Subject: Walking and gliding toy robot for next autumn

Hello,

We import toys and sell them to three retail chains, each under its own label. For next autumn we need a remote-controlled humanoid robot, about 200,000 a year, for children of five and up.

It should stand 260 mm tall and weigh no more than 420 g. Our carton measures 190 x 120 x 290 mm inside. On smooth floors and tables it must glide at 0.2 m/s or more, turn on the spot, and also appear to walk, with its arms swinging against its legs. With its arms down it must not fall over on a 10° slope, whichever way it faces. Children will also want to pose the arms, hands and head, and the pose has to stay. Lit eyes and a voice are expected, and something to carry it by.

It must obey the 38 kHz infrared handset that we already buy, and react to a hand waved before its chest. We pack a micro-USB B lead with all our toys, so it charges from that, within four hours. A charge should give an hour of play, moving about two thirds of the time. If a child holds it back, nothing may overheat.

EN 71-1 and EN 62115 apply. We also drop each sample five times from 850 mm onto a hard floor, and pull at 90 N on anything that a child can grip.

The chains ask for their own colours, and we can't pay for new tooling for each. They also reopen the price every year. We need 9.50 euros ex works, without the handset, and a way to take 3% off in each of the two following years. How and where it is made is up to you.

Regards,
Purchasing

# The design

## What the brief asks of the legs

I size at the 420 g limit: 4.1 N on the floor. I plan for 350 g; the pieces add up to about 379 g, of which the two boots take 173 g. The centre of mass is then estimated at 105 mm up.

| Way to move | At 260 mm and 420 g | Result |
|---|---|---|
| Stepping legs with servos | The weight must shift 26.5 mm sideways onto one foot at each step; at least four servos | Too dear, falls easily |
| One motor and a cam | Walks, but can't turn on the spot | Misses the brief |
| Wheels in both boots, a motor in each | Both together glide, opposite ways spin, alternate pulses stride | Chosen |

The price decides this: two brushed motors do everything, and no foot leaves the floor.

## A body that stays upright over flat boots

With one rigid leg on a hip hinge, a 10° stride would tilt the boot, and over its 44 mm wheelbase one axle would rise 44 × sin 10° = 7.6 mm. So each leg is a parallelogram: a thigh 47 mm from hip to knee, and an acetal link behind it of the same length.

A parallelogram wants to sink to one side. Everything above the boots, 0.25 kg at the limit, pushes with 0.25 × 9.81 × 47 = 115 N·mm a radian. A hairpin spring of 0.9 mm music wire on each hip gives 100, so 200 together, plus 14 N·mm of preload each. On a 10° slope the body pulls with 115 × sin 10° = 20 N·mm, less than the 28 of preload.

## Arms driven by the legs

Motors in the shoulders would add two drives and wires through moving joints. Instead, an acetal rocker turns on an upright axis in the torso. Cranks 6 mm long at the hips move its lower balls, 11.2 mm from that axis; its upper balls, 30.2 mm out, move 12 mm shoulder cranks. At a 10° stride the rocker turns 5.4° and the arms 13°. It also keeps the legs in opposite phase.

When a child turns an arm, the pod slips on its crank, and ribs in the torso stop the crank at 15°, so that the rocker carries only part of the twist.

## Motor upright in the shin

Between the 25 mm tyres only 19 mm is free, and the gears need it. The 20 × 15 × 25 mm can stands in the shin and drives down through a crown gear.

- Ratio: 24/8 × 40/9 × 32/9 = 47.4. At 8,000 rpm the wheels turn at 169 rpm, so π × 25 × 169 / 60 = 221 mm/s.
- Torque: 0.7 mN·m × 47.4 × 0.72 efficiency = 24 mN·m a boot, or 1.9 N at the tyres.
- Need: at the end of a stride a hip spring holds 14 + 17.5 = 31.5 N·mm, which is 0.67 N at the boot.
- Teeth: at the current limit, 40 mN·m, one axle gear of 8 mm pitch radius may see 5 N, and so may the 9-tooth pinion before it. There 5 / (2.95 × 0.5 × 0.25) = 14 MPa, against a yield of about 60 MPa for acetal and 40 for moist nylon.

Two idlers feed both axles. Every mesh pairs acetal with nylon. Case and lid are the same pieces in both boots.

## Joints that hold a pose

An arm of about 24 g, held level, pulls with 0.024 × 9.81 × 45 = 11 N·mm. A silicone pad, 3 mm across, is squeezed 0.9 mm, or 0.6 mm once it has pushed the arm's eye across its play. It then still presses with roughly 4 N at 4.2 mm from the lift axis: about 17 N·mm at a friction of 1. Each posed joint has such a pad.

## Pieces and how they are made

At 200,000 a year moulds pay for themselves. Limbs, torso and head split into plain halves along a seam. Only the hands and the shoulder crank need a side core.

| Pieces | Material | Process | What it asks of the shape |
|---|---|---|---|
| Shells, panels, gearbox, tray, keys, ears, thumbs, bezel, eye mask | ABS | Injection moulding | Walls mostly about 1.6 mm, 1.2° draft, 3.2° where core meets cavity |
| Visor | PC | Injection moulding | Flange glued behind its window |
| Rocker, cranks, links, wheels, pinions, cluster and axle gears | Acetal | Injection moulding | Parting on the middle or a face |
| Crown gears, idlers, axle guards | PA6 | Injection moulding | As above |
| Tyres | TPE | Injection moulding | A groove for the bead on the rim |
| Wheel axles, cross pin | C10C steel | Cold heading, knurled, zinc plated | Pointed ends |
| Hip axle | 23MnB4 steel | Headed, groove rolled, hardened | Head and clip under the thigh panels |
| Hip springs | Spring steel | Coiled wire | Straight legs that pinch two lugs |
| Three boards | FR4 | Reflow | Holes for the legs of the infrared parts, which are soldered afterwards |

ABS takes paint. Raised panels, 0.7 to 1 mm proud on waist and boots, give each chain's spray mask an edge.

Bought: motors, a 600 mAh pouch cell, speaker, infrared parts, switches, keyed plugs, pins, clip, and 44 screws of one size, 2 × 6 mm.

## Sensing, charging and leads

Two infrared emitters flank the receiver. A black bezel runs down to the board round each of them, to keep stray light off the receiver. The charger gives 0.3 A. A shunt limits each motor to 0.55 A, and the controller stops a stalled drive after a second.

Two wires pass each hip through a 4.8 × 7.2 mm slot, which lets the 4.5 × 5.8 mm plug through. The slot lies 8.7 mm from the hip axis, so a 10° stride moves it only 1.5 mm. The speaker's and eyes' leads pass the 9.6 mm neck bore. The arms have none.

## Assembly and service

Gearboxes close first, then the boots round them. The legs go onto the pelvis, and the hip axle is pushed through and clipped. The chest lies on its face and takes legs, rocker, shoulder cranks and head; the leads are plugged in and the back goes on with three screws. Each arm follows, held by one screw in its pod.

The cell is reached by the three back screws and three more in its tray. The glued thigh panels close off the hip axle, so the hips aren't serviced.

## Check against the brief

| Target | Verdict |
|---|---|
| 260 mm tall | Met, within 0.5 mm |
| 420 g | Met by estimate: 379 g leaves 41 g for what isn't modelled, such as chips, glue and paint; to be weighed |
| Carton | Met: under 170 mm wide with arms down; 86 mm deep, 102 in full stride |
| 0.2 m/s | 0.22 by calculation at 3.7 V, but at the same load no more than 0.2 at 3.35 V, before the cell is empty. A faster motor winding or a lower ratio has to be worked out, then tested with the cell nearly empty |
| Turn, stride, arm swing | For the stride, 1.9 N against 0.67 N suffices. In a turn the tyres scrub sideways, at a friction of 1 with up to 4.1 × 22 / 53 = 1.7 N a boot: little margin, so harder tyres if it sticks. All to be tested |
| 10° slope | To be tested. With the mass about 4 mm behind the hips, by estimate: backward 13° and sideways 16°. Facing downhill the front axle, 15.5 mm ahead of the hips, covers just 10°, without margin; then the toes catch it, up to about 15°. If the buyer counts that as a fall, the front axle must move ahead |
| Poses stay | Lift not shown yet: the pad's friction must stay above about 0.65, and more once the silicone's set and the tolerance on its squeeze are worked out. If they take too much, the pad must be longer; the other joints to be tested |
| Eyes, voice | Provided |
| Carrying | A handle. Its opening, about 21 × 14 mm, takes two fingers 10 mm thick. Its side stays 3.9 mm from the middle of the charging socket, so a plug up to 7.8 mm thick goes in; the buyer's lead is still to be measured. Pulled upward at 90 N, the bar, 18.5 mm from its seat, loads each screw with 90 × 18.5 / (2 × 3.2) = 260 N, so the feet are glued as well. What thread and glue bear together has to be worked out; if it is less, the feet must be taller. The size is to be tried with children, and the pull to be tested |
| Handset, gestures | To be tested |
| Charge in four hours | Met by estimate: 0.6 / 0.3 = 2 h plus the tail |
| One hour of play | To be tested: 0.6 Ah / 0.53 A = 1.1 h, a thin margin; if it falls short, cell and tray must grow. Driven without pause it lasts about 50 minutes |
| No overheating when held | Current limited; to be tested |
| EN 71-1, EN 62115, drops, 90 N pull | To be tested |
| Chains' colours | Met by paint on common mouldings |
| 9.50 euros, then 3% a year | Not costed. Two motors, shared gearboxes, one screw size and few side cores serve it. Quotes must settle the price before moulds are ordered; for the 3%, 0.29 euros and then 0.28, snap hooks in place of inner screws and the end of the moulds' write-off have to be costed by then |

One weak spot stays open: the drive has no slip clutch and relies on the current limit, which doesn't spare the teeth when a child forces a wheel. That load has to be worked out, and a clutch added if they can't bear it.

Weak spots I accept: the pinions of crown and cluster have a rim of only 1 mm round their pins, and the motor's pinion 0.5 mm round its shaft; the corners of the hand covers thin to about 1.2 mm.

One I don't accept: the axles run in unsealed ABS holes, where hair can enter. At the current limit a bare 2 mm axle would pull a child's hair at 40 N·mm / 1 mm = 40 N. So on one side a ring on the lid reaches 3.2 mm into each wheel, round its hub. On the other side a nylon guard rides loose on the gear's hub, reaches 3.9 mm into the wheel and covers the axle between them. It is a separate piece, put on before the wheel, since a wall in the case would bar the gear's way in. Hair may still creep round their ends, so both are to be tried with a lock of hair and for drag.

design.py (build123d, millimetres) builds the pieces and their assembly, and ends with product, the parts list, where each made piece names the folder of its shop programs. Its other words: bodies: what moves as one, the first standing still; joins: how the copies of a body hold; joints: a tree, each at 0 in the pose drawn; flexible: thin and springy; stops: copies that meet at the end of a range; loops: pins that close a linkage; couples: gears, screws, belts and cables; rolls: how it runs on the floor; springs: their two ends; cables: drawn only; order: each copy with the way it comes from, and how far; show: about six seconds of the product at work; along: threaded on before the wire is fixed; yearly: how many are made in a year; spec: the ratings, loads, sizes and flows of such a product; drives: what moves each axis. Part 1 of 4:

FILE: design.py
"""Walking and gliding humanoid toy robot: moulded ABS shells, a geared motor in each boot, legs and arms linked by a rocker."""

import math
from functools import cache
from itertools import accumulate

from build123d import *


# Shells are drawn as they lie in the mould: seam on z = 0, outside toward +z, y up the robot, x across it or toward its back.
# A shell is its skin (what the cavity forms) less its room (what the core forms). Left and right are the robot's own.
# The infrared handset is a controller in a case of its own, and is left out.

# ---- All mouldings
WALL = 1.6
SEAM = 0.1  # each rim stands this far off the middle: screwed halves seat on their bosses and show a shadow line
LIP_IN, LIP_L, LIP_PLAY = 0.9, 0.8, 0.1  # behind that line the lip of one half laps a rebate in the other
UNDER, OVER = -1, 45  # forms and cuts begin under the seam and end over the crown
DRAFT, PIN_DRAFT, SHUT_OFF, CROWN = 1.2, 0.55, 3.2, 0.05
CORNER_R, ROOT_R = WALL / 2, WALL / 4  # inside corners: between two walls, and at the root of a rib or boss
PLAY, SNUG, GRIP = 0.3, 0.2, 0.06  # on the diameter: a free pivot and a posed one are loose by the first two, a pressed piece is tight by the last
PIN_PLAY = 0.12  # of a moulded eye on a steel pin
PAD_D, PAD_L, PAD_SQUEEZE = 3, 4, 0.9  # a rubber pad presses on each posed joint
SCREW_D, SCREW_L, SCREW_HEAD, SCREW_HEAD_H = 2, 6, 3.8, 1.66  # 2 x 6 tapping screws throughout
PILOT_D, PILOT_L, CLEAR_D = 1.6, 5.8, 2.4
BOSS_D, WELL_D, TUBE_D, SOCKET_L = 4, 4.8, 7.2, 1  # a boss seats in a socket under each screw well
DOWEL_D, DOWEL_L, DOWEL_POST = 1.8, 2.5, 3.9

# ---- Axes, standing straight
LEG_X, HIP_Z, KNEE_Z = 26.5, 132, 85
LINK_Y, LINK_DROP = 11.5, 5  # the link's eyes lie behind and below hip and knee
STRIDE, STRIDE_MAX = 7, 10
SHOULDER_X, SHOULDER_Z, SHOULDER_TILT = 33.6, 196, 18
LIFT_AT, ARM_SPREAD, LIFT_MAX = (11, -3), 13.3, 70
POSE_RANGE = {1: [-159, 139], -1: [-140.5, 153.5]}  # the arm slips round on its clutch until it meets the head
UPPER_ARM, FOREARM = 31.5, 37
ELBOW_BEND, ELBOW_MAX = {1: 2, -1: 16}, 90
WRIST_TURN = {1: -8, -1: -8}
THUMB_MAX, NECK_MAX = 45, 30

# ---- Boot: shin and foot are one pair of mouldings, with ornamental ankle discs
# height, easing, front, back, half width, bevel along, bevel across
SHIN = [(24, 0, -8, 34.5, 16.4, 5.4, 3.2), (33.3, 0.6, -8.3, 34.5, 16.8, 5.4, 3.2), (35.8, 0.8, -8.4, 37.5, 18.4, 6, 4.4), (46, 6, -11, 36, 19.2, 7, 5),
        (57, 6, -12, 30.5, 17, 7, 3.8), (68, 5, -17.5, 22.3, 15.4, 6.5, 2.8), (76, 0.8, -21.3, 15, 15.2, 6, 2.5), (81.3, 0, -17, 10.5, 13.2, 5, 2)]
# height, easing, toe, heel, half width
FOOT = [(2, 0, -36, 45, 20.2), (7.5, 0.6, -39.5, 46, 22.4), (17, 0.7, -38, 45.2, 22.1), (23, 0.8, -33.5, 44.3, 21.2), (27.5, 2.5, -25.5, 43.4, 20.2), (30.3, 0.8, -17, 42.5, 19),
        (32.6, 0, -10, 39.5, 16.1)]
TOE_CAP = [(-45, -2), (52, -2), (52, 11), (42, 11), (38.5, 15), (34, 15), (29, 11), (3, 11), (-6, 20), (-20, 21.2), (-29, 18.8), (-25.6, 31), (-45, 31)]
HEEL_CAP, HEEL_CAP_W = [(41, 4), (50, 4), (50, 13.6), (41, 13.6)], 10.5
FOOT_UPPER = [(51, 36), (51, 23.4), (38, 23.4), (32, 17.5), (6, 17.5), (-4, 25.5), (-14.5, 26.2), (-22.8, 23.2), (-16.2, 36)]
BAND_STEP, UPPER_STEP = 1, 0.35
INSTEP, INSTEP_W = [(-17.6, 26), (0, 26), (0, 40.6), (-9.6, 40.6), (-14.6, 36.8)], 9
KNEE_BLOCK, KNEE_BLOCK_W = [(6, 69), (16.5, 71.5), (19.7, 79), (19.7, 86.8), (6, 86.8)], 10.4
ANKLE_AT, ANKLE_R, ANKLE_W = (21, 32), 13, 23.6
KNEE_R, KNEE_W, KNEE_GAP = 8.3, 17.5, 9.6
KNEE_POCKET = [(-14, 97), (-14, 78.5), (-6, 73.5), (9.3, 73.5), (9.3, 97)]
BOOT_SCREWS = [(-32.6, 12, 1.1), (38, 26.5, 1.1), (-3.6, 46.5, -7), (0, KNEE_Z, -9.2)]  # place, and level of the seat; the last one's tube is the knee's pivot
BOOT_DOWELS = [(30.4, 49)]

# ---- Thigh and link
# height, easing, front, back, outer half width, inner half width, bevel along, bevel across
THIGH = [(84, 0, -15.5, 10, 14, 14.6, 4, 2.5), (85.6, 0.6, -16.6, 10.6, 15.1, 15.7, 4.5, 2.7), (96, 4, -17.6, 13, 14.6, 16.2, 4.5, 3), (105, 3, -17.8, 15, 13.34, 16.5, 4.5, 3),
         (115.5, 1, -17.2, 17, 11.87, 14.8, 4.5, 3), (121, 1, -16.6, 16.6, 11.1, 8.7, 4.5, 2.6), (133, 3, -14, 14.5, 9.42, 8.7, 4, 2.4), (138.6, 1.5, -9.8, 9.8, 8.64, 8.7, 3, 2.4),
         (142.3, 0, -3.5, 3.5, 5, 7.5, 1.2, 1.6)]
THIGH_TONGUE, TONGUE_W, THIGH_HEEL = [(-12, 97), (-12, 80), (-5, 76.3), (4, 76.8), (8, 82), (8, 97)], 9.3, 89.4
HIP_WINDOW = [(5.4, 119.8), (22, 119), (22, 138), (5.4, 138)]
KNEE_WINDOW = [(6, 72), (18, 72), (18, 94), (6, 94)]
THIGH_SCREWS = [(-5, 103, -7), (-2, 113, -6)]  # under the panel
PANEL = [(-4.6, 137), (4, 137), (8.3, 131), (9.6, 116), (6.3, 98), (1, 96), (-9.4, 96), (-12.5, 101), (-12.5, 113), (-8.4, 122), (-8, 133)]
PANEL_T, PANEL_SLOPE, PANEL_ROOT = 3, -0.14, 14.6 + 0.14 * 96
THIGH_PAD, THIGH_PAD_STEP = [(-8, 95), (11.5, 95), (12.8, 105), (9, 103), (-8, 103)], 0.7  # raised on the inner side
LINK_W, LINK_EYE, LINK_T, LINK_BOW = 6, 9, 4.6, 4.2
CROSS_PIN_D, STALK_D, STALK_END, STALK_LAND = 4, 7.2, 22.8, 3  # one steel pin through the pelvis carries both links
CROSS_PIN_GRIP = 0.02  # of the left stalk on the pin's shank; its knurl holds it there
LINK_PIN, LINK_PIN_L = 3, 18  # steel, from wall to wall of the boot
KNEE_TAB, KNEE_RIB = [(0, 72.8), (3.2, 72.8), (3.2, 77.4), (0, 77.4)], [(-10, 73.2), (-2.15, 73.2), (-1.85, 74.8), (-10, 74.8)]  # they meet as the leg ends its stride ahead
WIRE_HOLE_AT, WIRE_HOLE = (-8.6, 131), (4.8, 7.2)  # passes the motor's JST PHR-2 plug, 4.5 x 5.8 over its flange

# ---- Pelvis, hip cranks and rocker
PELVIS_W = 17.2
PELVIS = [(117, 0, -4, 7, 7, 1.4, 3), (119.3, 1.5, -9.3, 12.4, 11, 4, 4.5), (124.8, 1.5, -13.5, 16.3, PELVIS_W, 3.5, 5), (140, 1, -15.8, 16.3, PELVIS_W, 2.5, 4),
          (143, 1, -12.3, 12.3, PELVIS_W, 2.5, 4), (147, 0, -12, 12, PELVIS_W, 2.5, 4)]
PELVIS_BADGE = [(8, 119), (14, 119.4), (17.2, 124.2), (17.2, 127), (8, 127)]
PELVIS_KEEL, PELVIS_KEEL_W = [(-8, 118.6), (-9.9, 119), (-13.7, 124.6), (-8, 124.6)], 4.4
PELVIS_SCREWS = [(0, 123.3, -5)]
HIP_AXLE_D, HIP_HEAD, HIP_SEAT, HIP_FLOAT, HIP_TIP = 4, (7, 1.2), 7.7, 0.1, 1.2  # one steel axle through both thighs; its head and clip lie on seats under the panels
CLIP = (3.2, 7, 0.6)  # DIN 6799: groove, outside, thickness
JOURNAL_D, JOURNAL_IN, KEY_FLATS, KEY_L, THIGH_FACE = 7.6, 12.85, 6.2, 2.6, 8.7
HIP_CRANK, HIP_BALL_X, BALL_D, FORK_T, FORK_W, FORK_PLAY = 6, 11.2, 3.8, 3, 8.6, 0.1
# A hairpin spring on each crank's hub centres that hip: its legs pinch a lug of the crank and a lug of the pelvis. 100 N mm a radian, 14 N mm of preload
HUB_OD, COIL_D, COIL_WIRE, COIL_TURNS, COIL_PITCH, COIL_AT, COIL_LEG, COIL_PRELOAD = 6.2, 7.6, 0.9, 2.5, 1, 0.9, 9.6, 8
CRANK_LUG, PELVIS_LUG, LUG_TURN = (5, 6.4), (7.8, 9.4), -10  # from the hip's axis, and their degrees from straight back
ARM_CRANK, ARM_BALL_IN, SWING_STOP = 12, 7.5, 15  # the torso stops the crank just past its swing, so that the arm's clutch slips against ribs
ROCKER_T, ROCKER_PIN, ROCKER_BEARINGS, ROCKER_RIB = 3, 4.4, (150, 198.6), (2.4, 5)

# ---- Gearbox, module 0.5, 8:24 x 9:40 x 9:32 = 47:1
MODULE, BACKLASH = 0.5, 0.12
PINION_Z, CROWN_Z, CROWN_PINION_Z, WHEEL_Z, LAST_PINION_Z, IDLER_Z, AXLE_GEAR_Z = 8, 24, 9, 40, 9, 27, 32
SHIFT = 0.3  # pinions gain it, their wheels lose it
TYRE_D, RIM_D, TYRE_W, BEAD = 25, 21, 10, (0.6, 2.4)  # a bead round the rim keys the tyre against walking off
AXLE_Y, AXLE_Z, SHAFT_D, SHAFT_L = (-15.5, 28.5), TYRE_D / 2, 2, 29
SHAFT_POINT = 0.25
CLUSTER_AT, CROWN_LEAN = (6.5, 17.8), 14
MOTOR_UP = 11.7  # from the crown's axis to the motor's face
MOTOR_W, MOTOR_T, MOTOR_L = 20, 15, 25  # 130 can
CASE_W, CASE_WALL, CASE_HUB, CASE_HUB_W, CORE_PIN = 13.2, 1.4, 5, 16, 2.8
CROWN_AT_W, WHEEL_AT_W, TRAIN_AT_W = (2.8, 4, 8.3), (5.5, 8), (8.4, 11.6)  # where the gears' faces lie across the case
CLUSTER_WEB, AXLE_GEAR_WEB = WHEEL_AT_W[0] + 1, TRAIN_AT_W[1] - 1.4
AXLE_GEAR_HUB = TYRE_W / 2 + 0.6  # the hub ends short of the wheel, to clear the mark of its gate
AXLE_GUARD, GUARD_AT_W = (5.1, 7.8, 16.6), (1.1, 5.9, 7.1, 8.2)  # keeps hair off the axle: bore, sleeve and flange, and where its faces lie across the case
LID_GUARD = (8, 10, 1.8)  # a ring on the lid, round the wheel's hub: inside, outside, and level of its end
IDLER_AT_W, IDLER_PEG, PIN_D, PIN_L = (8.25, 11.2), 3, 1.5, 16
PINION_L, PINION_HUB, PINION_GRIP = 4, (5, 2), 0.04  # the hub takes the press, so that the thin ring under the teeth isn't stretched
CASE = [(-23.2, 5), (36.2, 5), (39.2, 9.6), (38.6, 18.1), (26.3, 27), (26.3, 55), (18.6, 58.5), (18.6, 66), (17.2, 68.2), (0.5, 68.2), (0.5, 40), (-4.8, 35.5), (-4.8, 28.6), (-11, 27), (-25.4, 18.5), (-26.2, 9.6)]
CASE_CHAMBER = [(-20, 6.4), (33, 6.4), (36.5, 17.8), (24.9, 26.3), (24.9, 40.1), (2.6, 40.1), (-3.4, 34.9), (-3.4, 27.5), (-10.4, 25.7), (-23.5, 17.8)]
CASE_SCREWS = [(-1.2, 32.4, 1.1), (22.4, 34, 1.1), (22.4, 51, 1.1)]
CASE_FLOOR, CASE_TIES = CASE_W - CASE_WALL, (140, 0)  # the floor's inner face; the way from each of the first two screws to the wall

# ---- Torso. Rows: height, easing, depth in the middle, (x, depth) three times, half width
CHEST = [(143, 0, 17.3, (11, 17), (20, 13.8), (25, 7), 25.6), (147.3, 0.4, 17.4, (11, 17.1), (20, 13.8), (24.7, 7), 25.3), (148.8, 0.4, 17, (10.5, 16.5), (19, 12.9), (23.1, 6.5), 23.7),
         (152.3, 1.5, 17.6, (11, 17), (19.5, 13.2), (23.5, 6.5), 24.1), (165.3, 2, 21, (14, 20.5), (26, 16.3), (31.5, 8), 32.2), (183, 4, 22.3, (16, 21.7), (30, 17.5), (36.2, 8.5), 36.9),
         (197.5, 3, 20, (14, 19.4), (27, 15.3), (32.1, 8), 32.7), (203.6, 1.5, 14.5, (12, 14), (24.5, 11), (30, 6), 30.5), (206, 0, 10.5, (11, 10), (22, 7.6), (27, 4), 27.5)]
BACK_DEPTHS = [(17.8, 17.4, 13.8), (17.8, 17.4, 13.8), (17.3, 16.8, 12.9), (17.6, 17, 13.2), (19.5, 19, 15.3), (20, 19.6, 16.3), (18.5, 18, 14.5), (15.2, 14.6, 11), (12.5, 11.8, 8)]
BACK = [(y, e, d, (a[0], da), (b[0], db), c, w) for (y, e, _, a, b, c, w), (d, da, db) in zip(CHEST, BACK_DEPTHS)]
TORSO_EASING, TORSO_TOP, TORSO_FLOOR = [6, 6, 4, 3], 206, 143
ARMOUR = [(163.4, 0, 20, (7, 19.9), (12.5, 19.5), (15, 17), 15.6), (169.3, 0.5, 25, (8, 24.9), (15.5, 24.2), (22.5, 16.5), 23.2), (174, 2, 25.5, (11.5, 25.3), (22.6, 22.7), (27.6, 15.3), 28.3),
          (179.5, 0.8, 25.7, (14, 25.3), (27.2, 21.2), (30.8, 14.8), 31.5), (192, 5, 24.4, (12.5, 24), (24.8, 20), (27.6, 14), 28.2), (201, 3, 19.4, (11, 19.2), (22, 16.4), (24.5, 11), 25),
          (206.5, 2, 11.5, (10.5, 11.4), (20.8, 10.3), (22.8, 6.5), 23.2), (208.8, 0, 4.5, (10, 4.4), (20, 4), (21.6, 2.3), 22)]
PECTORAL = [(4.9, 160), (5, 172.5), (7.2, 176), (7.2, 184.5), (9, 200), (14, 201.3), (19.2, 205), (19.6, 212), (36, 212), (36, 160)]
BREASTBONE, BREASTBONE_STEP = [(0, 161), (10.5, 161), (10.5, 199.6), (0, 199.6)], 0.9
CHEST_FLASH = [(14.1, 153.4), (15.9, 158), (36, 165.6), (36, 152.2), (23, 152.2)]
BACK_FLASH = [(12.2, 155), (15, 160.2), (22.6, 159.4), (36, 166.4), (36, 152.2), (23, 152.2)]
FLASH_TOP, FLASH_LEAN = 164.6, 11  # each flash ends blunt on the flank
BELLY = [(0, 154), (12.9, 154), (14.4, 158.8), (8.6, 166.6), (0, 166.6)]
NAVEL = [(0, 153), (4.8, 153), (7.4, 159.2), (7, 165), (0, 165)]
BUCKLE_WING = [(2.9, 143.4), (4.8, 141.4), (8.7, 141.4), (11.4, 138.3), (17.1, 138.8), (14.8, 147.8), (11.4, 152.2), (6, 152.8)]
BUCKLE = [(0, 140), (3.1, 140), (4.7, 141.6), (3.1, 143.2), (0, 143.2)]
APRON = [(0, 125.6), (7.4, 125.6), (12, 129.8), (12, 144), (0, 144)]
APRON_SHIELD = [(0, 126.6), (4.4, 126.6), (7.2, 130.5), (7.2, 134.8), (11, 138), (8.5, 141.2), (0, 141.2)]
APRON_BROW = [(0, 135), (6.9, 135), (10.2, 138), (8.1, 140.6), (0, 140.6)]
APRON_SLOPE, APRON_UNDER = 0.15, 13.8 - 0.15 * 124.8
PACK = [(159.4, 0, 18.8, (9, 18.7), (17.5, 17.6), (19.5, 13.5), 20), (170.4, 0.6, 25, (14, 24.8), (26.5, 23.6), (29.6, 13.5), 30.2), (186, 6, 25, (14, 24.8), (26, 23.8), (29.6, 13.5), 30.2),
        (198, 3, 23.6, (12, 23.5), (23, 22.8), (26.5, 12), 27), (203.9, 0, 19.3, (10, 19.1), (19.5, 17), (23, 9.5), 23.5)]
PACK_HEXAGON = [(0, 175.3), (10, 175.3), (15.7, 183.9), (10.7, 191), (0, 191)]
SPINE = [(0, 153.6), (5.2, 153.6), (7.6, 159.5), (4.2, 168.4), (0, 168.4)]
SMALL_OF_BACK = [(0, 144.2), (7.6, 144.2), (12.5, 147.4), (9.2, 150.1), (0, 150.1)]
TAIL = [(0, 130.4), (9.5, 130.4), (16.4, 139), (17, 143.4), (15.2, 147.8), (9.1, 137.7), (0, 137.7)]
TAIL_UNDER = 16.6
COLLAR, COLLAR_R = [(0, 200), (21.5, 200), (20.3, 207.6), (15, 212.2), (0, 213.2)], 18
TORSO_SCREWS = [(-19, 199.8, 1.1), (19, 199.8, 1.1), (0, 138.8, 13.5)]
USB_AT, USB_SLOT, LAMP_Z, LAMP_HOLE = (20.7, 189.3), (3.2, 8.2), 182.4, 1.4  # takes a micro-USB B plug: the socket's mouth is 1.1 under the back, and the plug's 5.4 mm shell allows 1.3
HANDLE_Z, HANDLE_LEG, HANDLE_SEAT = 195.5, 13.5, 21.6
HANDLE = [(-3.2, 0, 18.8, (7.6, 18.6), (14.4, 11.5), 15.2), (-1.7, 1.3, 20.7, (8.5, 20.5), (16, 12.5), 16.8), (1.7, 1.3, 20.7, (8.5, 20.5), (16, 12.5), 16.8), (3.2, 0, 18.8, (7.6, 18.6), (14.4, 11.5), 15.2)]
HANDLE_POCKET, HANDLE_POCKET_R = [(10, -3.4), (15.3, -3.4), (17, -1.8), (17, 1.8), (15.3, 3.4), (10, 3.4)], 0.4  # follows the handle's foot
HANDLE_GAP = [(y, 0, 16.4, (6.6, 16.3), (10, 12.2), 10.4) for y in (-6, 6)]
SENSOR_Z, SENSOR_PITCH, SENSOR_D, EMITTER_D, BEZEL_BACK, BEZEL_FRONT = 179.5, 10.4, 8.4, 7.4, 18, 26.3
EMITTER_WELL, RECEIVER_WELL, SKIRT_T = 6.2, (-3.4, 3.4, -5.4, 3.2), 1.1
POWER_Z, POWER_KEY = 160, [(0, -3.7), (2.1, -3.7), (4.3, 0), (2.1, 3.7), (0, 3.7)]
SLEEP_Z, SLEEP_KEY = 190.6, [(0, -3.1), (3, -3.1), (3.6, 3.1), (0, 3.1)]
KEY_SEAT, KEY_FLANGE, KEY_FREE, KEY_TRAVEL, POWER_TOP, SLEEP_TOP = 16.6, 1.2, 0.4, 0.3, 22.4, 24.6
BOARD_T, MAIN_TOP, MAIN_Z, SWITCH_H = 1.6, 11, 175, 5
MAIN_BOARD = [(0, -20.5), (14, -20.5), (18.5, -16.5), (22.5, -8), (22.5, 20.5), (0, 20.5)]
MAIN_HOLES = [(x * side, y) for side in (-1, 1) for x, y in ((14, -14), (19, 17))]
CHARGER_X, CHARGER_Z, CHARGER_SIZE, CHARGER_EDGE = 17.7, 184.5, (17, 22), 22.1
CELL, CELL_Z, TAPE = (30, 37, 6), 176.2, (26, 32, 1)  # 603035 pouch with its protection board
TRAY_FLOOR, TRAY_T, TRAY_RIM, TRAY_WALL, CELL_RIBS = 7.5, 1.6, 12.1, 1.2, 15.1  # the cell is taped in a tray; the back's ribs shut it in and leave it 0.6 to swell
CELL_RIB_SPAN = (171.5, 189.5)  # over the flat of the pack
TRAY_SCREWS, TRAY_HOOK = [(-19.4, 170.5), (19.4, 170.5), (9.4, 198.4)], (186.8, 193.6)  # the hook backs the charging board behind its socket
HOOK_FACE = CHARGER_EDGE - CHARGER_SIZE[0] - 0.1

# ---- Head
FACE = [(206.4, 0, 20.8, (6, 20.1), (12, 16.2), (14, 8), 14.4), (210, 2, 22.3, (6.5, 21.5), (13.3, 17), (15.6, 8), 16.1), (219, 4, 22.5, (8, 21.6), (15.5, 17.6), (18.3, 8.5), 18.8),
        (232, 6, 22.3, (8.5, 21.3), (16.8, 16.8), (19.8, 8), 20.3), (245, 3, 20.4, (8.5, 19.5), (16.8, 15.2), (20, 7.5), 20.5), (252.5, 4, 16, (7, 15.2), (13.6, 11.6), (16.6, 6), 17.1),
        (257, 2, 9.2, (4.7, 8.7), (9.2, 6.7), (11.1, 3.5), 11.5), (258.7, 0, 3.4, (2, 3.2), (3.8, 2.5), (4.7, 1.3), 4.9)]
SKULL_SHAPE = [(11, (5.5, 10.6), (10.8, 8.5), (13.9, 4.5)), (13.2, (6.5, 12.6), (12, 10), (15.5, 5)), (18.6, (8, 17.8), (14.5, 13.5), (18.2, 6.5)), (22.2, (8.5, 21.2), (15.8, 16.1), (19.7, 7.5)),
               (21.2, (8.5, 20.2), (15.8, 15.3), (19.9, 7.5)), (16.6, (7, 15.8), (13.3, 12), (16.6, 6)), (9.6, (4.7, 9), (9.1, 6.9), (11.1, 3.5)), (3.5, (2, 3.3), (3.8, 2.6), (4.7, 1.3))]
SKULL = [(row[0], row[1], *shape, row[-1]) for row, shape in zip(FACE, SKULL_SHAPE)]
HEAD_EASING = [5, 5, 5, 4]
WINDOW = [(0, 220.4), (7.5, 221.3), (14.2, 224), (15.9, 242.7), (0, 242.7)]
VISOR_FLANGE, VISOR_BACK = [(0, 219.2), (7, 219.8), (10, 221), (10, 243.9), (0, 243.9)], 13.4
FACE_PLATE = [(0, 207.3), (8.5, 207.3), (10.2, 216.3), (16.2, 219.6), (18.1, 245), (0, 245.6)]
CHIN, CHIN_BADGE = [(0, 207), (4.3, 207), (5.3, 209.2), (3.2, 216.6), (0, 216.6)], [(0, 208.2), (3.1, 208.2), (3.9, 209.4), (2.1, 215), (0, 215)]
MOUTH = [(0, 216.8), (3.8, 216.8), (4.8, 219.4), (0, 219.4)]
FRONT_CREST, BACK_CREST = [(3.9, 244), (7, 244), (11.8, 256), (11.8, 264), (3.2, 264)], [(2.8, 241), (6.4, 241), (11.8, 256), (11.8, 264), (3.2, 264)]
CREST_RISE, CREST_SUNK = 2.9, 1.25
BACK_PART = [(0, 216), (2.5, 216), (5.6, 238), (7.4, 244), (0, 244)]
VENTS = [(-4.4, 237.8, 4.4, 237.8), (-2.8, 233, 2.8, 233), (-2, 228, 2, 228), (7.9, 234, 12.8, 233.4), (-7.9, 234, -12.8, 233.4), (6.8, 229.5, 12.3, 228.7), (-6.8, 229.5, -12.3, 228.7)]
VENT_W = 1.5
HEAD_SCREWS, HEAD_DOWELS = [(0, 220.8, 13)], [(-12.3, 249.3), (12.3, 249.3)]
NECK_D, NECK_BORE, NECK_FLANGE, NECK_LUG = 13, 9.6, (16.6, 202.5, 204.1), (3.5, 10.6)
NECK_STOP_END = 4  # the ribs that stop the neck's lug end this far behind the seam
EAR_AT, EAR_TILT, EAR_D, EAR_T, EAR_NECK, EAR_SEAT = (20.3, 229.3), -4.5, 21, 3.3, 4, 2.6
MASK, MASK_FACE, MASK_T = [(0, 211.6), (10, 211.6), (13, 222), (13, 243), (0, 243)], 14, 1.6
MASK_SCREWS, EYE_Z, EYE_X, EYE_DOT, EYE_PITCH = [(-7, 214.6), (7, 214.6)], 233.8, 7.4, (1.7, 2.1), 3
EYE_DOTS = [(side * EYE_X + i * EYE_PITCH, j * EYE_PITCH) for side in (-1, 1) for i in (-1, 0, 1) for j in (-1, 0, 1)]  # a lamp stands behind each
EYE_BOARD, EYE_HOLES, EYE_TOP = (26, 19), [(0, -6), (0, 6)], 11.2
SPEAKER_D, SPEAKER_Z, SPEAKER_SEAT, SPEAKER_RING = 27, 238.8, 12, (25, 26.8)  # the ring under its rim, inside and outside

# ---- Shoulder pod: x runs out along the swing axis. Rows: height, easing, length, half depth
POD_FACE = 0.15
POD = [(-15.6, 0, 5, 7.6), (-11.8, 3, 13.8, 11.6), (-4, 1.5, 23.6, 14), (4, 4, 23.9, 14), (9.8, 1.5, 23, 11.4), (13.2, 2, 15.5, 8), (15.4, 0, 6, 4)]
POD_PANEL = [(1.8, -11.6), (10, -8), (17.8, -2.6), (18.6, 6.8), (10, 9.6), (1.8, 10.2)]
POD_STEP = [(1.2, -12.6), (10.4, -8.8), (18.8, -3), (19.6, 7.8), (10.2, 11), (1.2, 11.6)]
POD_CREST = [(0.9, 10), (21, 9), (14.6, 16.4), (0.9, 15.9)]
POD_SCREWS, POD_DOWELS = [(*LIFT_AT, 7.5)], [(11, 8.6)]
SWING_D, SWING_FLANGE = 8, (12.4, 2.1, 4)

# ---- Arm: the upper arm hangs from the lift axis, the forearm from the elbow, the hand from the wrist
HUB_D, HUB_L, STEM_D = 13.2, 13, 12.4
BICEPS = [(-32.5, 0, -10.6, 10.6, 11, 2.4, 2.4), (-18.8, 1.4, -10.6, 10.6, 11, 2.4, 2.4), (-16.2, 0, -8.6, 8.6, 9.1, 2, 2)]
BICEPS_FRONT, BICEPS_BACK, ELBOW_GAP = 46, 86, 18  # the faces that stop the elbow, in degrees from the upper arm, and the gap behind it
KNUCKLE_R, KNUCKLE_W, ELBOW_W, ELBOW_BORE = 6.7, 5, 11.6, 7.7
CUFF = [(-FOREARM, 0, -7.6, 7.6, 7.2, 7.2, 2, 2), (-35.4, 0.6, -8.6, 8.6, 8.1, 7.9, 2.2, 2.2), (-27, 3, -10.4, 10.2, 9.8, 8.2, 2.5, 2.3), (-20, 3, -11.6, 11.2, 10.9, 10.9, 3, 2.6),
        (-11, 3, -11.6, 11.3, 11.2, 11.2, 3, 2.6), (4, 0, -10, 10.3, 10, 10, 2.6, 2.4)]
FOREARM_SCREWS, ARM_DOWELS = [(0, 0, -4.4), (0, -27.5, -2)], [(0, -7.5), (0, -20.7)]
WRIST_D, WRIST_FLANGE = 4.4, (6.8, 1.95, 5.2)
# Friction pads: place in the shell, and level of the face that each presses on
NECK_PAD, SWING_PAD, LIFT_PAD = (0, 202.4, NECK_FLANGE[0] / 2), (3.45, 0, SWING_FLANGE[0] / 2), (LIFT_AT[0] + 4.2, LIFT_AT[1], HUB_L / 2)
ELBOW_PAD, WRIST_PAD = (0, -5.4, KNUCKLE_W - SNUG / 2), (0, 3.4 - FOREARM, WRIST_FLANGE[0] / 2)
HAND_DROP = 0.15  # from the forearm's end to the hand
# The hand is drawn palm up: (along, toward the palm)
PALM_TOP = [(0, 0), (-0.15, 6.2), (-0.6, 7.2), (-1.6, 7.6), (-6, 7.6), (-7.4, 6.8), (-9.8, 2), (-13.5, -1.6), (-17, -3), (-19.4, -2.6), (-21.2, 0), (-22.6, 5), (-23.2, 10.6)]
FINGER_TIP = [(-24, 11.8), (-25.2, 12.2), (-26.4, 11.8), (-27.2, 10.4), (-27.3, 8)]
FINGER_BACK = [(-27.4, 8.4), (-26.7, 3), (-25.2, -2.4), (-24.1, -5)]
PALM_UNDER = [(-20.3, -5), (-20.2, -7.2), (-15.4, -7.2), (-14.8, -3.9), (-8, 1), (-5.9, 5.8), (-2.2, 5.8), (-1.5, -6), (-0.2, -6), (0.05, 0)]
PALM_W, FINGERS_W, PALM_END, FINGER_PITCH, KNUCKLES_AT = 10, 11.4, -14.8, 5.5, (-22, -5)
PALM_SCREW, PALM_SEAT = (0, -12.5), -4
HOOD_BASE = 5
HOOD = [(-20.2, 0, 13.9, (7, 13.7), (10.8, 12.2), 11.7), (-13, 2, 15.5, (7, 15.3), (11.4, 13.4), 12.3), (-8, 3, 15.4, (7, 15.2), (11.3, 13.2), 12.2), (-0.1, 0, 12.8, (7, 12.7), (11, 11), 11.7)]
HOOD_PLAN = [(0, -19.9), (4.6, -19.8), (7, -18.8), (8.1, -16.8), (8.4, -14.5), (14, -14.5), (14, 1), (0, 1)]
HOOD_BEVEL = [(2, 9.2), (-8, 12), (-23, 12)]  # place, and the level at which the bevel of the inside corners leaves the sides: it follows the skin
WRIST_CORNER = [(7.5, -7), (10.6, -3.9), (10.8, -7)]  # taken off the wrist plate's corners, under those bevels
THUMB_X, THUMB_W, THUMB_HUB, THUMB_PIVOT, THUMB_PIN_L = 5.6, 5, 4.4, (-4.6, 3.8), 10
THUMB_HOLE_END, THUMB_HOLE_WALL = PALM_W - THUMB_PIN_L - 0.4, 1.2  # the pin's hole ends blind in a boss under the palm
THUMB_PAD = (THUMB_X, -4.3, THUMB_PIVOT[1] - THUMB_HUB / 2 + 0.5 - PAD_L)  # its lower end; it is squeezed less than the others
THUMB = [(1.6, 1.4), (-5.2, 10.6), (-10.4, 10.6), (-16.6, 6.6), (-15.4, 4.2), (-9.6, 6.6), (-6.2, 6), (-1.6, -1.4)]
THUMB_POCKET = [(-1.75, 8.4), (-2.2, 1.3), (-5.54, 1.3), (-10.21, 8.8)]  # its two ends stop the thumb

# ---- Parts on the boards, and terminals
LEAD_PITCH, LEAD_HOLE, LAMP_BASE = 2.54, 0.9, 15.6
EMITTERS_AT, RECEIVER_AT = [(x, SENSOR_Z - MAIN_Z) for x in (-SENSOR_PITCH, SENSOR_PITCH)], (0, SENSOR_Z - MAIN_Z - 4.5)
SWITCHES_AT = [(0, POWER_Z - MAIN_Z), (0, SLEEP_Z - MAIN_Z)]
# JST sockets on their boards: x, y, and the way that the mouth is turned from -y
SOCKETS = {"cell": (17.3, -2.4, 90), "left motor": (-6.3, -15.3, 0), "right motor": (6.3, -15.3, 0), "speaker": (6.5, 17.1, 180), "eyes": (-6, 17.1, 180), "charger": (-19.1, -3, 270)}
EYE_SOCKET, CHARGER_SOCKET = (6.4, -6.1, 0), (-3.6, -6.9, 0)
PH, SH, PLUG_PROUD = (2, 5.9, 1.6, -4.4, 5.5, 1), (1, 3, 1.7, -2.6, 2.9, 0.5), 2  # JST series: pitch, width over the outer pins, back, mouth, height, wall
MOTOR_TAG, MOTOR_SHAFT, SPEAKER_TAGS = (6.6, 2.4), 9.5, (4, -9.4, -3.6)

# ---------------------------------------------------------------- Forms

def tan(degrees):
    return math.tan(math.radians(degrees))


def polar(radius, degrees, about=(0, 0)):
    return about[0] + radius * math.cos(math.radians(degrees)), about[1] + radius * math.sin(math.radians(degrees))


def both(points):
    """A symmetric outline from its right half."""
    whole = [*points, *((-x, y) for x, y in reversed(points) if x)]
    return [(x, y) for (x, y), before in zip(whole, whole[-1:] + whole) if x or y != before[1]]


def flipped(points):
    return [(-x, y) for x, y in points]


def oblong(x0, x1, y0, y1):
    return [(x0, y0), (x1, y0), (x1, y1), (x0, y1)]


def eased(lines, easing):
    """These polylines with each corner eased over that distance, as the poles of chains of parabolas: start, pole, knot, pole, ... end."""
    steps = [sum((line[i + 1] - line[i]).length for line in lines) / len(lines) for i in range(len(lines[0]) - 1)]
    places = [(0, 0)]
    for i, step in enumerate(steps):
        first, last = (min(e / step, 0.5) if 0 < k < len(steps) else 0 for k, e in ((i, easing[i]), (i + 1, easing[i + 1])))
        straight = (1 - first - last) * step > 0.6 or not (first and last)
        places += [(i, first)] * bool(first) + [(i, (first + 1 - last) / 2), (i, 1 - last)] if straight else [(i, first / (first + last))]
        places += [(i, 1)] * bool(last)
    return [[line[i] + (line[i + 1] - line[i]) * t for i, t in places] for line in lines]


def inset_net(net, inset):
    """The net of a form, moved inward, and carried on under the seam."""
    normals = {(i, j): (net[i + 1][j + 1] - net[i][j]).cross(net[i + 1][j] - net[i][j + 1]).normalized() for i in range(len(net) - 1) for j in range(len(net[0]) - 1)}
    rows = []
    for i, row in enumerate(net):
        moved = []
        for j, point in enumerate(row):
            near = [normals[k] for k in ((i, j), (i - 1, j), (i, j - 1), (i - 1, j - 1)) if k in normals]
            way = sum(near, Vector()).normalized()
            moved.append(point - way * (inset * len(near) / sum(way.dot(n) for n in near)))
        for end, beside in ((0, 1), (-1, -2)):
            run = row[end] - row[beside]
            moved[end] = moved[beside] + run * ((UNDER - moved[beside].Z) / run.Z)
        rows.append(moved)
    return rows


def form(rows, corners, inset=0.0, ends=None):
    """Half of a sculpted body, lofted up y through rows (height, easing, [(x, z), ...] from seam to seam); corners eases the corners of each row.
    inset gives the room inside it; ends: how far its two drafted end faces move in, if not by the inset."""
    net, easing = inset_net([[Vector(x, y, z) for x, z in points] for y, _, points in rows], inset), [row[1] for row in rows]
    for way, level, step in zip((1, -1), (rows[0][0], rows[-1][0]), ends or (inset, inset)):
        def height(p):
            return way * (p.Y - level) - step - p.Z * tan(DRAFT)
        kept = next(i for i in range(1, len(net)) if min(map(height, net[i])) > 0.5)
        edge = []
        for line in zip(*net):
            a, b = next((a, b) for a, b in zip(line, line[1:]) if height(b) > 0)
            edge.append(a + (b - a) * (height(a) / (height(a) - height(b))))
        net, easing = [edge, *net[kept:]][::-1], [0, *easing[kept:]][::-1]
    lines = eased(list(zip(*eased(net, [0, *corners, 0]))), easing)
    patches = [Face.make_bezier_surface([line[j:j + 3] for line in lines[i:i + 3]]) for i in range(0, len(lines) - 1, 2) for j in range(0, len(lines[0]) - 1, 2)]
    rims, arches = ([[Edge.make_bezier(*poles[k:k + 3]) for k in range(0, len(poles) - 1, 2)] for poles in (grid[0], grid[-1])] for grid in (lines, list(zip(*lines))))
    chords = [Edge.make_line(lines[0][k], lines[-1][k]) for k in (0, -1)]
    return Solid(Shell([*patches, Face(Wire(rims[0] + rims[1] + chords)), *(Face(Wire([*arch, chord])) for arch, chord in zip(arches, chords))])).fix()


def limb(rows, inset=0.0, ends=None, easing=1.2):
    """A form with a flat side and bevelled corners, from rows (height, easing, front, back, half width, bevel along, bevel across)."""
    return form([(y, e, [(a, 0), (a + (w - c) * CROWN, w - c), (a + b, w), (z - b, w), (z - (w - c) * CROWN, w - c), (z, 0)]) for y, e, a, z, w, b, c in rows], [easing] * 4, inset, ends)


def trunk(rows, corners, inset=0.0, ends=None):
    """A symmetric form, from rows (height, easing, depth in the middle, (x, depth) ..., half width)."""
    return form([(y, e, [(-w, 0), *((-x, z) for x, z in reversed(side)), (0, d), *side, (w, 0)]) for y, e, d, *side, w in rows], [*corners[:0:-1], *corners], inset, ends)


def ring(points, z, grow=0.0, radius=0.0, slope=0.0):
    """An outline at level z (plus slope x y), grown all round, with round corners."""
    corners = [Vector(*p) for p in points]
    hand = math.copysign(1, sum(a.cross(b).Z for a, b in zip(corners, corners[1:] + corners[:1])))
    ways = [(b - a).normalized() for a, b in zip(corners, corners[1:] + corners[:1])]
    outs = [Vector(w.Y, -w.X) * hand for w in ways]
    corners = [c + (outs[i - 1] + outs[i]) * (grow / (1 + outs[i - 1].dot(outs[i]))) for i, c in enumerate(corners)]
    corners = [Vector(c.X, c.Y, z + slope * c.Y) for c in corners]
    if not radius:
        return Wire.make_polygon(corners)
    arcs = []
    for before, corner, after in zip(corners[-1:] + corners, corners, corners[1:] + corners[:1]):
        a, b = (before - corner).normalized(), (after - corner).normalized()
        half = math.radians(a.get_angle(b)) / 2
        reach = min(radius / math.tan(half), 0.45 * (before - corner).length, 0.45 * (after - corner).length)
        arcs.append(Edge.make_three_point_arc(corner + a * reach, corner + (a + b).normalized() * (reach * (1 - math.sin(half)) / math.cos(half)), corner + b * reach))
    return Wire([edge for arc, onward in zip(arcs, arcs[1:] + arcs[:1]) for edge in (arc, Edge.make_line(arc @ 1, onward @ 0))])


def pad(points, z0, z1, grow=0.0, radius=0.0, bevel=0.0, draft=DRAFT, slope=0.0, true_at=None):
    """An outline raised from z0 to z1, narrowing by the draft; it has its drawn size at true_at (z0 if not given). bevel breaks the far edge."""
    def level(z, less=0.0):
        run = (z - (z0 if true_at is None else true_at)) * math.copysign(1, z1 - z0)
        return ring(points, z, grow - less - run * tan(draft), radius, slope)
    return Solid.make_loft([level(z0), level(z1 - math.copysign(bevel, z1 - z0)), level(z1, bevel)] if bevel else [level(z0), level(z1)], ruled=True)


def turned(profile, at=(0, 0, 0), axis=(0, 0, 1)):
    """A profile of (radius, height) revolved about an axis."""
    plane = Plane(at, x_dir=(0.8, 0.6, 0) if axis == (0, 0, 1) else (0, 0, -1), z_dir=axis)
    return plane * Solid.revolve(Face(Wire.make_polygon([(r, 0, h) for r, h in profile])), 360, Axis.Z)


def post(at, d, z0, z1, draft=PIN_DRAFT):
    """A round boss or well, d across at z0, that widens toward z1."""
    return turned([(0, z0), (d / 2, z0), (d / 2 + abs(z1 - z0) * tan(draft), z1), (0, z1)], (*at[:2], 0))


def peg(at, d, z0, z1, draft=PIN_DRAFT, lead=0.0):
    """A round peg or hole, d across at z0, that narrows toward z1, with a lead-in at its tip."""
    r = d / 2 - abs(z1 - z0) * tan(draft)
    return turned([(0, z0), (d / 2, z0), *([(r, z1 - math.copysign(lead, z1 - z0))] if lead else []), (r - lead, z1), (0, z1)], (*at[:2], 0))


def rod(a, b, d):
    way = (Vector(b) - Vector(a))
    return Solid.make_cylinder(d / 2, way.length, Plane(a, z_dir=way) if abs(way.Z) > 1e-6 else Plane(a, x_dir=(0, 0, -1), z_dir=way))


def across(points, half):
    """A profile of (y, z) drawn out along x to both sides."""
    return Solid.extrude(Face(Wire.make_polygon([(-half, y, z) for y, z in points])), (2 * half, 0, 0))


def rib(x0, x1, y0, y1, z, radius=0.0):
    """A rib that hangs from the crown down to z."""
    return pad(oblong(x0, x1, y0, y1), z, OVER, radius=radius, draft=-PIN_DRAFT)


def leaning(x0, x1, y0, y1, z=UNDER):
    """The bounds of a core at level z, where it runs on past the piece. They lean, to shut off on the cavity."""
    return pad(oblong(x0, x1, y0, y1), z - 1, OVER, draft=SHUT_OFF, true_at=z)


def relief(body, *outlines, radius=0.0):
    """What lies of a form within these outlines: a raised panel."""
    return [solid for outline in outlines for solid in (body & pad(outline, UNDER - 1, 30, radius=radius, true_at=15)).solids()]


def trim_to_seam(level=SEAM):
    add(Solid.make_box(400, 600, 50, Plane((-200, -200, level - 50))), mode=Mode.SUBTRACT)


def lip(forms, rebate, within=None):
    """The lip along a seam, or the rebate that takes it. forms(inset): the bodies that make that wall; within: an outline that limits it"""
    play = LIP_PLAY * rebate
    outer, inner = (Sketch() + [body.faces().sort_by(Axis.Z)[0] for body in forms(inset)] for inset in (LIP_IN - play, WALL + 0.3 + play))
    band = (outer - inner) & Face(ring(within, UNDER, play)) if within else outer - inner
    low, high = (-0.5, LIP_L + LIP_PLAY) if rebate else (-LIP_L, 0.5)
    return [Solid.extrude(Pos(0, 0, low - UNDER) * face, (0, 0, high - low)) for face in band.faces()]


def cut(*solids):
    add(list(solids), mode=Mode.SUBTRACT)


def coved(pocket, way=(0, 0, 1), radius=CORNER_R):
    """A pocket or room, rounded where its sides meet the face that ends it that way."""
    end = pocket.faces().sort_by(Axis((0, 0, 0), way))[-1]
    return pocket.fillet(radius, [edge for edge in end.edges() if abs(edge.center().Z - UNDER) > 0.01])


def rooted(room, *bosses, radius=ROOT_R):
    """Bosses or ribs in a room, each rounded where it stands on the wall."""
    cut(*bosses)
    fillet(room.edges(Select.NEW), radius)


# ---------------------------------------------------------------- Screws and dowels between two halves

def skin_fixings(screws, wells, dowels=(), pins=False):
    """What stands beyond the seam, and the wells that are sunk from outside."""
    beyond = [post(s, TUBE_D, s[2] - SOCKET_L, 1) for s in screws if s[2] - SOCKET_L < SEAM] if wells else [post(s, BOSS_D, -s[2], 1) for s in screws if -s[2] < SEAM]
    beyond += [dowel(at) for at in dowels if pins]
    if beyond:
        add(beyond)
    if wells and screws:
        cut(*(post(s, WELL_D, s[2] + WALL, OVER) for s in screws))


def screw_boss(screw, wells):
    """The tube round a screw's well, or the boss that takes its thread."""
    return post(screw, TUBE_D, screw[2] - SOCKET_L, OVER) if wells else post(screw, BOSS_D, -screw[2], OVER)


def screw_holes(screws, wells):
    return [socket(s) if wells else pilot(s, -s[2]) for s in screws]


def room_fixings(screws, wells, dowels=(), pins=False, seam=SEAM, depth=DOWEL_L + 4):
    """Bosses and posts inside a half, with their holes."""
    cut(*(screw_boss(s, wells) for s in screws), *(post(at, DOWEL_POST, seam, OVER) for at in dowels), *(dowel(at) for at in dowels if pins))
    holes = screw_holes(screws, wells) + [peg(at, DOWEL_D + 0.12, -0.5, depth) for at in dowels if not pins]
    if holes:
        add(holes)

def free_fixings(room, screws, wells):
    """Bosses that stand clear of the side walls: rounded at their roots, with their holes."""
    rooted(room, *(screw_boss(s, wells) for s in screws))
    add(screw_holes(screws, wells))


def pilot(at, mouth, way=1):
    """The hole that a screw cuts its thread in."""
    return peg(at, PILOT_D, mouth - way * 0.4, mouth + way * PILOT_L)


def dowel(at):
    return peg(at, DOWEL_D, 1, -DOWEL_L, lead=0.3)


def socket(screw):
    x, y, seat = screw
    r = BOSS_D / 2 + 0.12
    return turned([(0, seat - SOCKET_L - 0.4), (r + 0.1, seat - SOCKET_L - 0.4), (r, seat), (CLEAR_D / 2, seat), (CLEAR_D / 2, seat + WALL + 0.3), (0, seat + WALL + 0.3)], (x, y, 0))


def pad_sockets(*pads):
    cut(*(post(at, PAD_D + 1.8, at[2] + 0.9, OVER) for at in pads))
    add([peg(at, PAD_D - GRIP, at[2] - 0.3, at[2] - PAD_SQUEEZE + PAD_L) for at in pads])


@cache
def hollowed(skin, room):
    with BuildPart() as part:
        add(skin, clean=False)
        cut(room)
    return part.part


def shell(skin, room, mirrored=None):
    """A moulded half; mirrored about a plane for the other side."""
    return hollowed(skin, room).mirror(mirrored) if mirrored else hollowed(skin, room)


# ---------------------------------------------------------------- Legs

KNEE, HIP = (0, KNEE_Z), (0, HIP_Z)
LINK_TOP, LINK_FOOT = (LINK_Y, HIP_Z - LINK_DROP), (LINK_Y, KNEE_Z - LINK_DROP)


def foot(inset, ends):
    rows = [(y, e, [(a, 0), (a + 1.1, 0.45 * w), (a + 5.6, 0.88 * w), (a + 17, w), (z - 13, w), (z - 3.6, 0.83 * w), (z - 0.7, 0.45 * w), (z, 0)]) for y, e, a, z, w in FOOT]
    return form(rows, [6, 2, 6, 6, 3, 5], inset, ends)


def disc(at, r, z, dish):
    """A round cheek with a broken edge and a shallow ring in its face."""
    return turned([(0, UNDER), (r + 0.45, UNDER), (r, z - 2), (r - 1.4, z), (dish + 0.5, z), (dish, z - 0.6), (dish - 1.2, z - 0.6), (dish - 1.7, z), (0, z)], (*at, 0))


@cache
def boot_body():
    with BuildPart() as body:
        add(foot(BAND_STEP, (0.7, BAND_STEP)))
        add(foot(UPPER_STEP, (0.4, UPPER_STEP)) & pad(FOOT_UPPER, UNDER, 26, radius=2, true_at=12))
        add(foot(0, (0, 0)) & (pad(TOE_CAP, UNDER, 26, radius=2) + pad(HEEL_CAP, UNDER, HEEL_CAP_W, bevel=2.6)))
        add(limb(SHIN))
        add([pad(INSTEP, UNDER, INSTEP_W, radius=3, bevel=1.2, draft=3), pad(KNEE_BLOCK, UNDER, KNEE_BLOCK_W, radius=1.5, bevel=1.2, draft=2)])
        add([disc(ANKLE_AT, ANKLE_R - 0.5, ANKLE_W, 8), disc(KNEE, KNEE_R - 0.3, KNEE_W, 5.4)])
        trim_to_seam()
    return body.part


@cache
def boot_hollow():
    with BuildPart() as room:
        add(coved(foot(BAND_STEP + 1.4, (1.5, BAND_STEP + 1.4)), (0, -1, 0)))
        add(coved(limb(SHIN, WALL), (0, 1, 0)))
        add([coved(pad(INSTEP, UNDER, INSTEP_W - WALL, -WALL, 1.5, draft=3)), coved(pad(KNEE_BLOCK[:3] + [(19.7, 92), (6, 92)], UNDER, KNEE_BLOCK_W - 1.8, -WALL, draft=SHUT_OFF))])
        add([coved(peg(ANKLE_AT, 2 * (ANKLE_R - 1.8), UNDER, ANKLE_W - 2, DRAFT)), coved(peg(KNEE, 2 * (KNEE_R - 1.4), UNDER, KNEE_W - 2, DRAFT))])
        add([pad(KNEE_POCKET, UNDER, KNEE_GAP, radius=1, draft=SHUT_OFF, true_at=6), *(pad(oblong(y - 10.5, y + 10.5, 0, 6), UNDER, TYRE_W / 2 + 1, draft=SHUT_OFF, true_at=4) for y in AXLE_Y)])
        # Sockets for the gearbox's hubs, and for the pin of the link's lower eye
        cut(post(LINK_FOOT, LINK_PIN + 3, LINK_W / 2 + PLAY, OVER))
        rooted(room, *(post((y, AXLE_Z), CASE_HUB + 2.8, CASE_W + 0.15, OVER) for y in AXLE_Y), pad(KNEE_RIB, 3.5, OVER, radius=ROOT_R, draft=-PIN_DRAFT))
        add([*(coved(peg((y, AXLE_Z), CASE_HUB + 0.2, CASE_W, 19)) for y in AXLE_Y), post(LINK_FOOT, LINK_PIN, LINK_PIN_L / 2 + 0.2, 2)])
    return room.part


def boot_lip(rebate):
    def forms(inset):
        return [foot(BAND_STEP + inset - 0.2, (inset - 0.1, BAND_STEP + inset - 0.2)), limb(SHIN, inset), pad(INSTEP, UNDER, 2, -inset, 3.2 - inset)]
    return lip(forms, rebate, oblong(-50, 50, 0, 68))


@cache
def boot_skin(inner):
    with BuildPart() as skin:
        add(boot_body())
        if not inner:
            add(boot_lip(False))
        skin_fixings(BOOT_SCREWS, inner, BOOT_DOWELS, not inner)
    return skin.part


@cache
def boot_room(inner):
    with BuildPart() as room:
        add(boot_hollow())
        free_fixings(room, BOOT_SCREWS[2:], inner)
        room_fixings(BOOT_SCREWS[:2], inner, BOOT_DOWELS, not inner)
        if inner:
            add(boot_lip(True))
    return room.part


def make_left_boot_outer():
    return shell(boot_skin(False), boot_room(False))


def make_left_boot_inner():
    return shell(boot_skin(True), boot_room(True), Plane.XY)


def make_right_boot_outer():
    return shell(boot_skin(False), boot_room(False), Plane.XY)


def make_right_boot_inner():
    return shell(boot_skin(True), boot_room(True))


def thigh(inner, inset=0.0):
    return limb([(y, e, a, z, wi if inner else wo, b, c) for y, e, a, z, wo, wi, b, c in THIGH], inset)


def thigh_lip(rebate):
    return lip(lambda inset: [thigh(False, inset)], rebate, oblong(-25, 25, 98, 150))


def hip_key(z0, z1, grow=0.0, lead=0.0):
    """The end of a hip crank's journal, with its two flats; about the hip's axis"""
    return peg((0, 0), JOURNAL_D - 0.2 + 2 * grow, z0, z1, 0, lead) & pad(oblong(-KEY_FLATS / 2, KEY_FLATS / 2, -6, 6), z0, z1, grow, bevel=lead, draft=0)


def wire_hole(z0, z1):
    (x, y), (width, height) = WIRE_HOLE_AT, WIRE_HOLE
    return pad(oblong(x - width / 2, x + width / 2, y - height / 2, y + height / 2), z0, z1, radius=1, draft=PIN_DRAFT, true_at=z1)


def window(outline, z):
    """An opening in a side wall, from the seam up to z. Its edges lean, so that the core shuts off on the cavity."""
    return pad(outline, UNDER, z, draft=SHUT_OFF, true_at=1.5)


def clip_seat(z0, grow=0.0):
    """The recess for the hip axle's head or clip, long enough to push the clip on from below"""
    return pad(oblong(-3.9, 3.9, HIP_Z - 8.4, HIP_Z + 3.9), z0, 14, grow, 3.4 + grow, draft=-DRAFT)


@cache
def thigh_skin(inner):
    with BuildPart() as skin:
        add(thigh(inner))
        if inner:
            add(relief(thigh(True, -THIGH_PAD_STEP), THIGH_PAD, radius=1))
        cut(pad(oblong(4, 25, 70, THIGH_HEEL), UNDER - 1, 20, draft=-DRAFT), coved(post(KNEE, 2 * KNEE_R + 1.2, TONGUE_W, OVER, DRAFT), (0, 0, -1)))
        add([pad(THIGH_TONGUE, UNDER, TONGUE_W, radius=3), pad(KNEE_TAB, UNDER, TONGUE_W - 0.6, draft=PIN_DRAFT)])
        trim_to_seam()
        if inner:  # the hip crank's key is pressed into this pocket
            cut(Pos(*HIP) * hip_key(THIGH_FACE - KEY_L, 12, -0.02))
            add(thigh_lip(False))
        else:
            cut(coved(clip_seat(HIP_SEAT), (0, 0, -1), ROOT_R))
        skin_fixings(THIGH_SCREWS, not inner)
    return skin.part


@cache
def thigh_room(inner):
    knee_bore = TUBE_D + SNUG + 2 * tan(PIN_DRAFT) * (SOCKET_L - BOOT_SCREWS[-1][2] + (TONGUE_W if inner else WALL - TONGUE_W))
    with BuildPart() as room:
        add(coved(thigh(inner, WALL), (0, -1, 0)))
        rooted(room, post(KNEE, 2 * (KNEE_R + WALL) + 1.2, TONGUE_W - WALL, OVER, DRAFT))
        cut(pad(oblong(2.4, 25, 70, THIGH_HEEL + WALL), UNDER - 1, 20, draft=-DRAFT))
        add(coved(pad(THIGH_TONGUE, UNDER, TONGUE_W - WALL, -WALL, 1.5)))
        # Each half has a bearing on the hip axle
        if inner:
            rooted(room, post(HIP, JOURNAL_D + 2.8, THIGH_FACE - KEY_L - WALL, OVER))
            add(wire_hole(2, 12))
        else:
            rooted(room, clip_seat(HIP_SEAT - WALL, WALL), post(HIP, HIP_AXLE_D + 3.2, 3.6, OVER))
        add(peg(HIP, HIP_AXLE_D + PIN_PLAY, 2, HIP_SEAT + 0.5, 0))
        add([window(HIP_WINDOW, 14 if inner else LINK_W / 2 + 0.5), window(KNEE_WINDOW, LINK_W / 2 + 0.4), peg(KNEE, knee_bore, 5, 10.5, 0)])
        add(window(oblong(-11, -4.5, 72, 81), 3))  # way for the motor's leads
        free_fixings(room, THIGH_SCREWS, not inner)
        if not inner:
            add(thigh_lip(True))
    return room.part


def make_left_thigh_outer():
    return shell(thigh_skin(False), thigh_room(False))


def make_left_thigh_inner():
    return shell(thigh_skin(True), thigh_room(True), Plane.XY)


def make_right_thigh_outer():
    return shell(thigh_skin(False), thigh_room(False), Plane.XY)


def make_right_thigh_inner():
    return shell(thigh_skin(True), thigh_room(True))


@cache
def panel_skin():
    top = PANEL_ROOT + PANEL_T
    with BuildPart() as skin:
        add(pad(PANEL, 14, top, radius=3, bevel=1.1, slope=PANEL_SLOPE, true_at=PANEL_ROOT, draft=1.5))
        cut(*(pad([(-9, y), (3, y + 3), (3, y + 4.8), (-9, y + 1.8)], top - 0.5, top + 1, slope=PANEL_SLOPE, draft=-15) for y in (101, 105.5, 110)))
    return skin.part


@cache
def panel_room():
    with BuildPart() as room:
        add(pad(oblong(-18, 17, 90, 143), 10, PANEL_ROOT + 0.04, slope=PANEL_SLOPE, draft=4))
        add(pad(PANEL, PANEL_ROOT - 1, PANEL_ROOT + PANEL_T - 1.8, -2, 1.5, slope=PANEL_SLOPE, draft=12))
        for x, y, _ in THIGH_SCREWS:  # two pegs, glued into the thigh's wells
            level = PANEL_ROOT + PANEL_SLOPE * y
            cut(post((x, y), 5, level - 3, OVER))
            add(peg((x, y), 2.6, level - 4, level + 1))
    return room.part


def make_left_thigh_panel():
    return shell(panel_skin(), panel_room())


def make_right_thigh_panel():
    return shell(panel_skin(), panel_room(), Plane.XY)


def make_leg_link():
    """The second bar of the leg's parallelogram, about its upper eye."""
    length = HIP_Z - KNEE_Z
    shank = [(0, 0), (-LINK_BOW, -15), (-LINK_BOW, -length + 12), (0, -length + 1)]
    with BuildPart() as link:
        with BuildSketch():
            Polygon(*((x - LINK_T / 2, y) for x, y in shank), *((x + LINK_T / 2, y) for x, y in reversed(shank)), align=None)
            with Locations((0, 0), (0, -length)):
                Circle(LINK_EYE / 2)
            for y, d in ((0, CROSS_PIN_D), (-length, LINK_PIN)):
                with Locations((0, y)):
                    Circle((d + PIN_PLAY) / 2, mode=Mode.SUBTRACT)
        extrude(amount=LINK_W / 2, taper=0.6)
        mirror(about=Plane.XY)
    return link.part


# ---------------------------------------------------------------- Pelvis and the linkage between legs and arms

WAIST_SCREW = TORSO_SCREWS[-1]
COIL_GAP = COIL_D - COIL_WIRE  # between the spring's legs
CROSS_PIN_L, HIP_END = 2 * LEG_X + LINK_W, LEG_X + HIP_SEAT + HIP_FLOAT


def lug(span, z0, z1):
    """A flat lug between the legs of a hip spring; about the hip's axis"""
    return Rot(0, 0, LUG_TURN) * pad(oblong(*span, -COIL_GAP / 2, COIL_GAP / 2), z0, z1, radius=0.3, bevel=0.3, draft=0.5, true_at=COIL_AT + COIL_TURNS * COIL_PITCH / 2)


def pelvis_lip(rebate):
    return lip(lambda inset: [limb(PELVIS, inset)], rebate, oblong(-25, 25, 110, 133))


@cache
def pelvis_skin(wells):
    with BuildPart() as skin:
        add(limb(PELVIS))
        add([pad(PELVIS_BADGE, UNDER, 7.6, bevel=2.2, draft=1.5), pad(oblong(-7, 7, TORSO_FLOOR + 1.8, TORSO_FLOOR + 3.3), UNDER, PELVIS_W + 2.6, draft=PIN_DRAFT, true_at=PELVIS_W)])
        add([pad(PELVIS_KEEL, UNDER, PELVIS_KEEL_W, draft=3), peg(LINK_TOP, STALK_D, 9, STALK_END)])
        add(peg(HIP, JOURNAL_D + 4.4, PELVIS_W - 1, LEG_X - THIGH_FACE - PLAY / 2, DRAFT))  # thrust face for the thigh
        trim_to_seam()
        if not wells:
            add(pelvis_lip(False))
        skin_fixings(PELVIS_SCREWS, wells)
    return skin.part
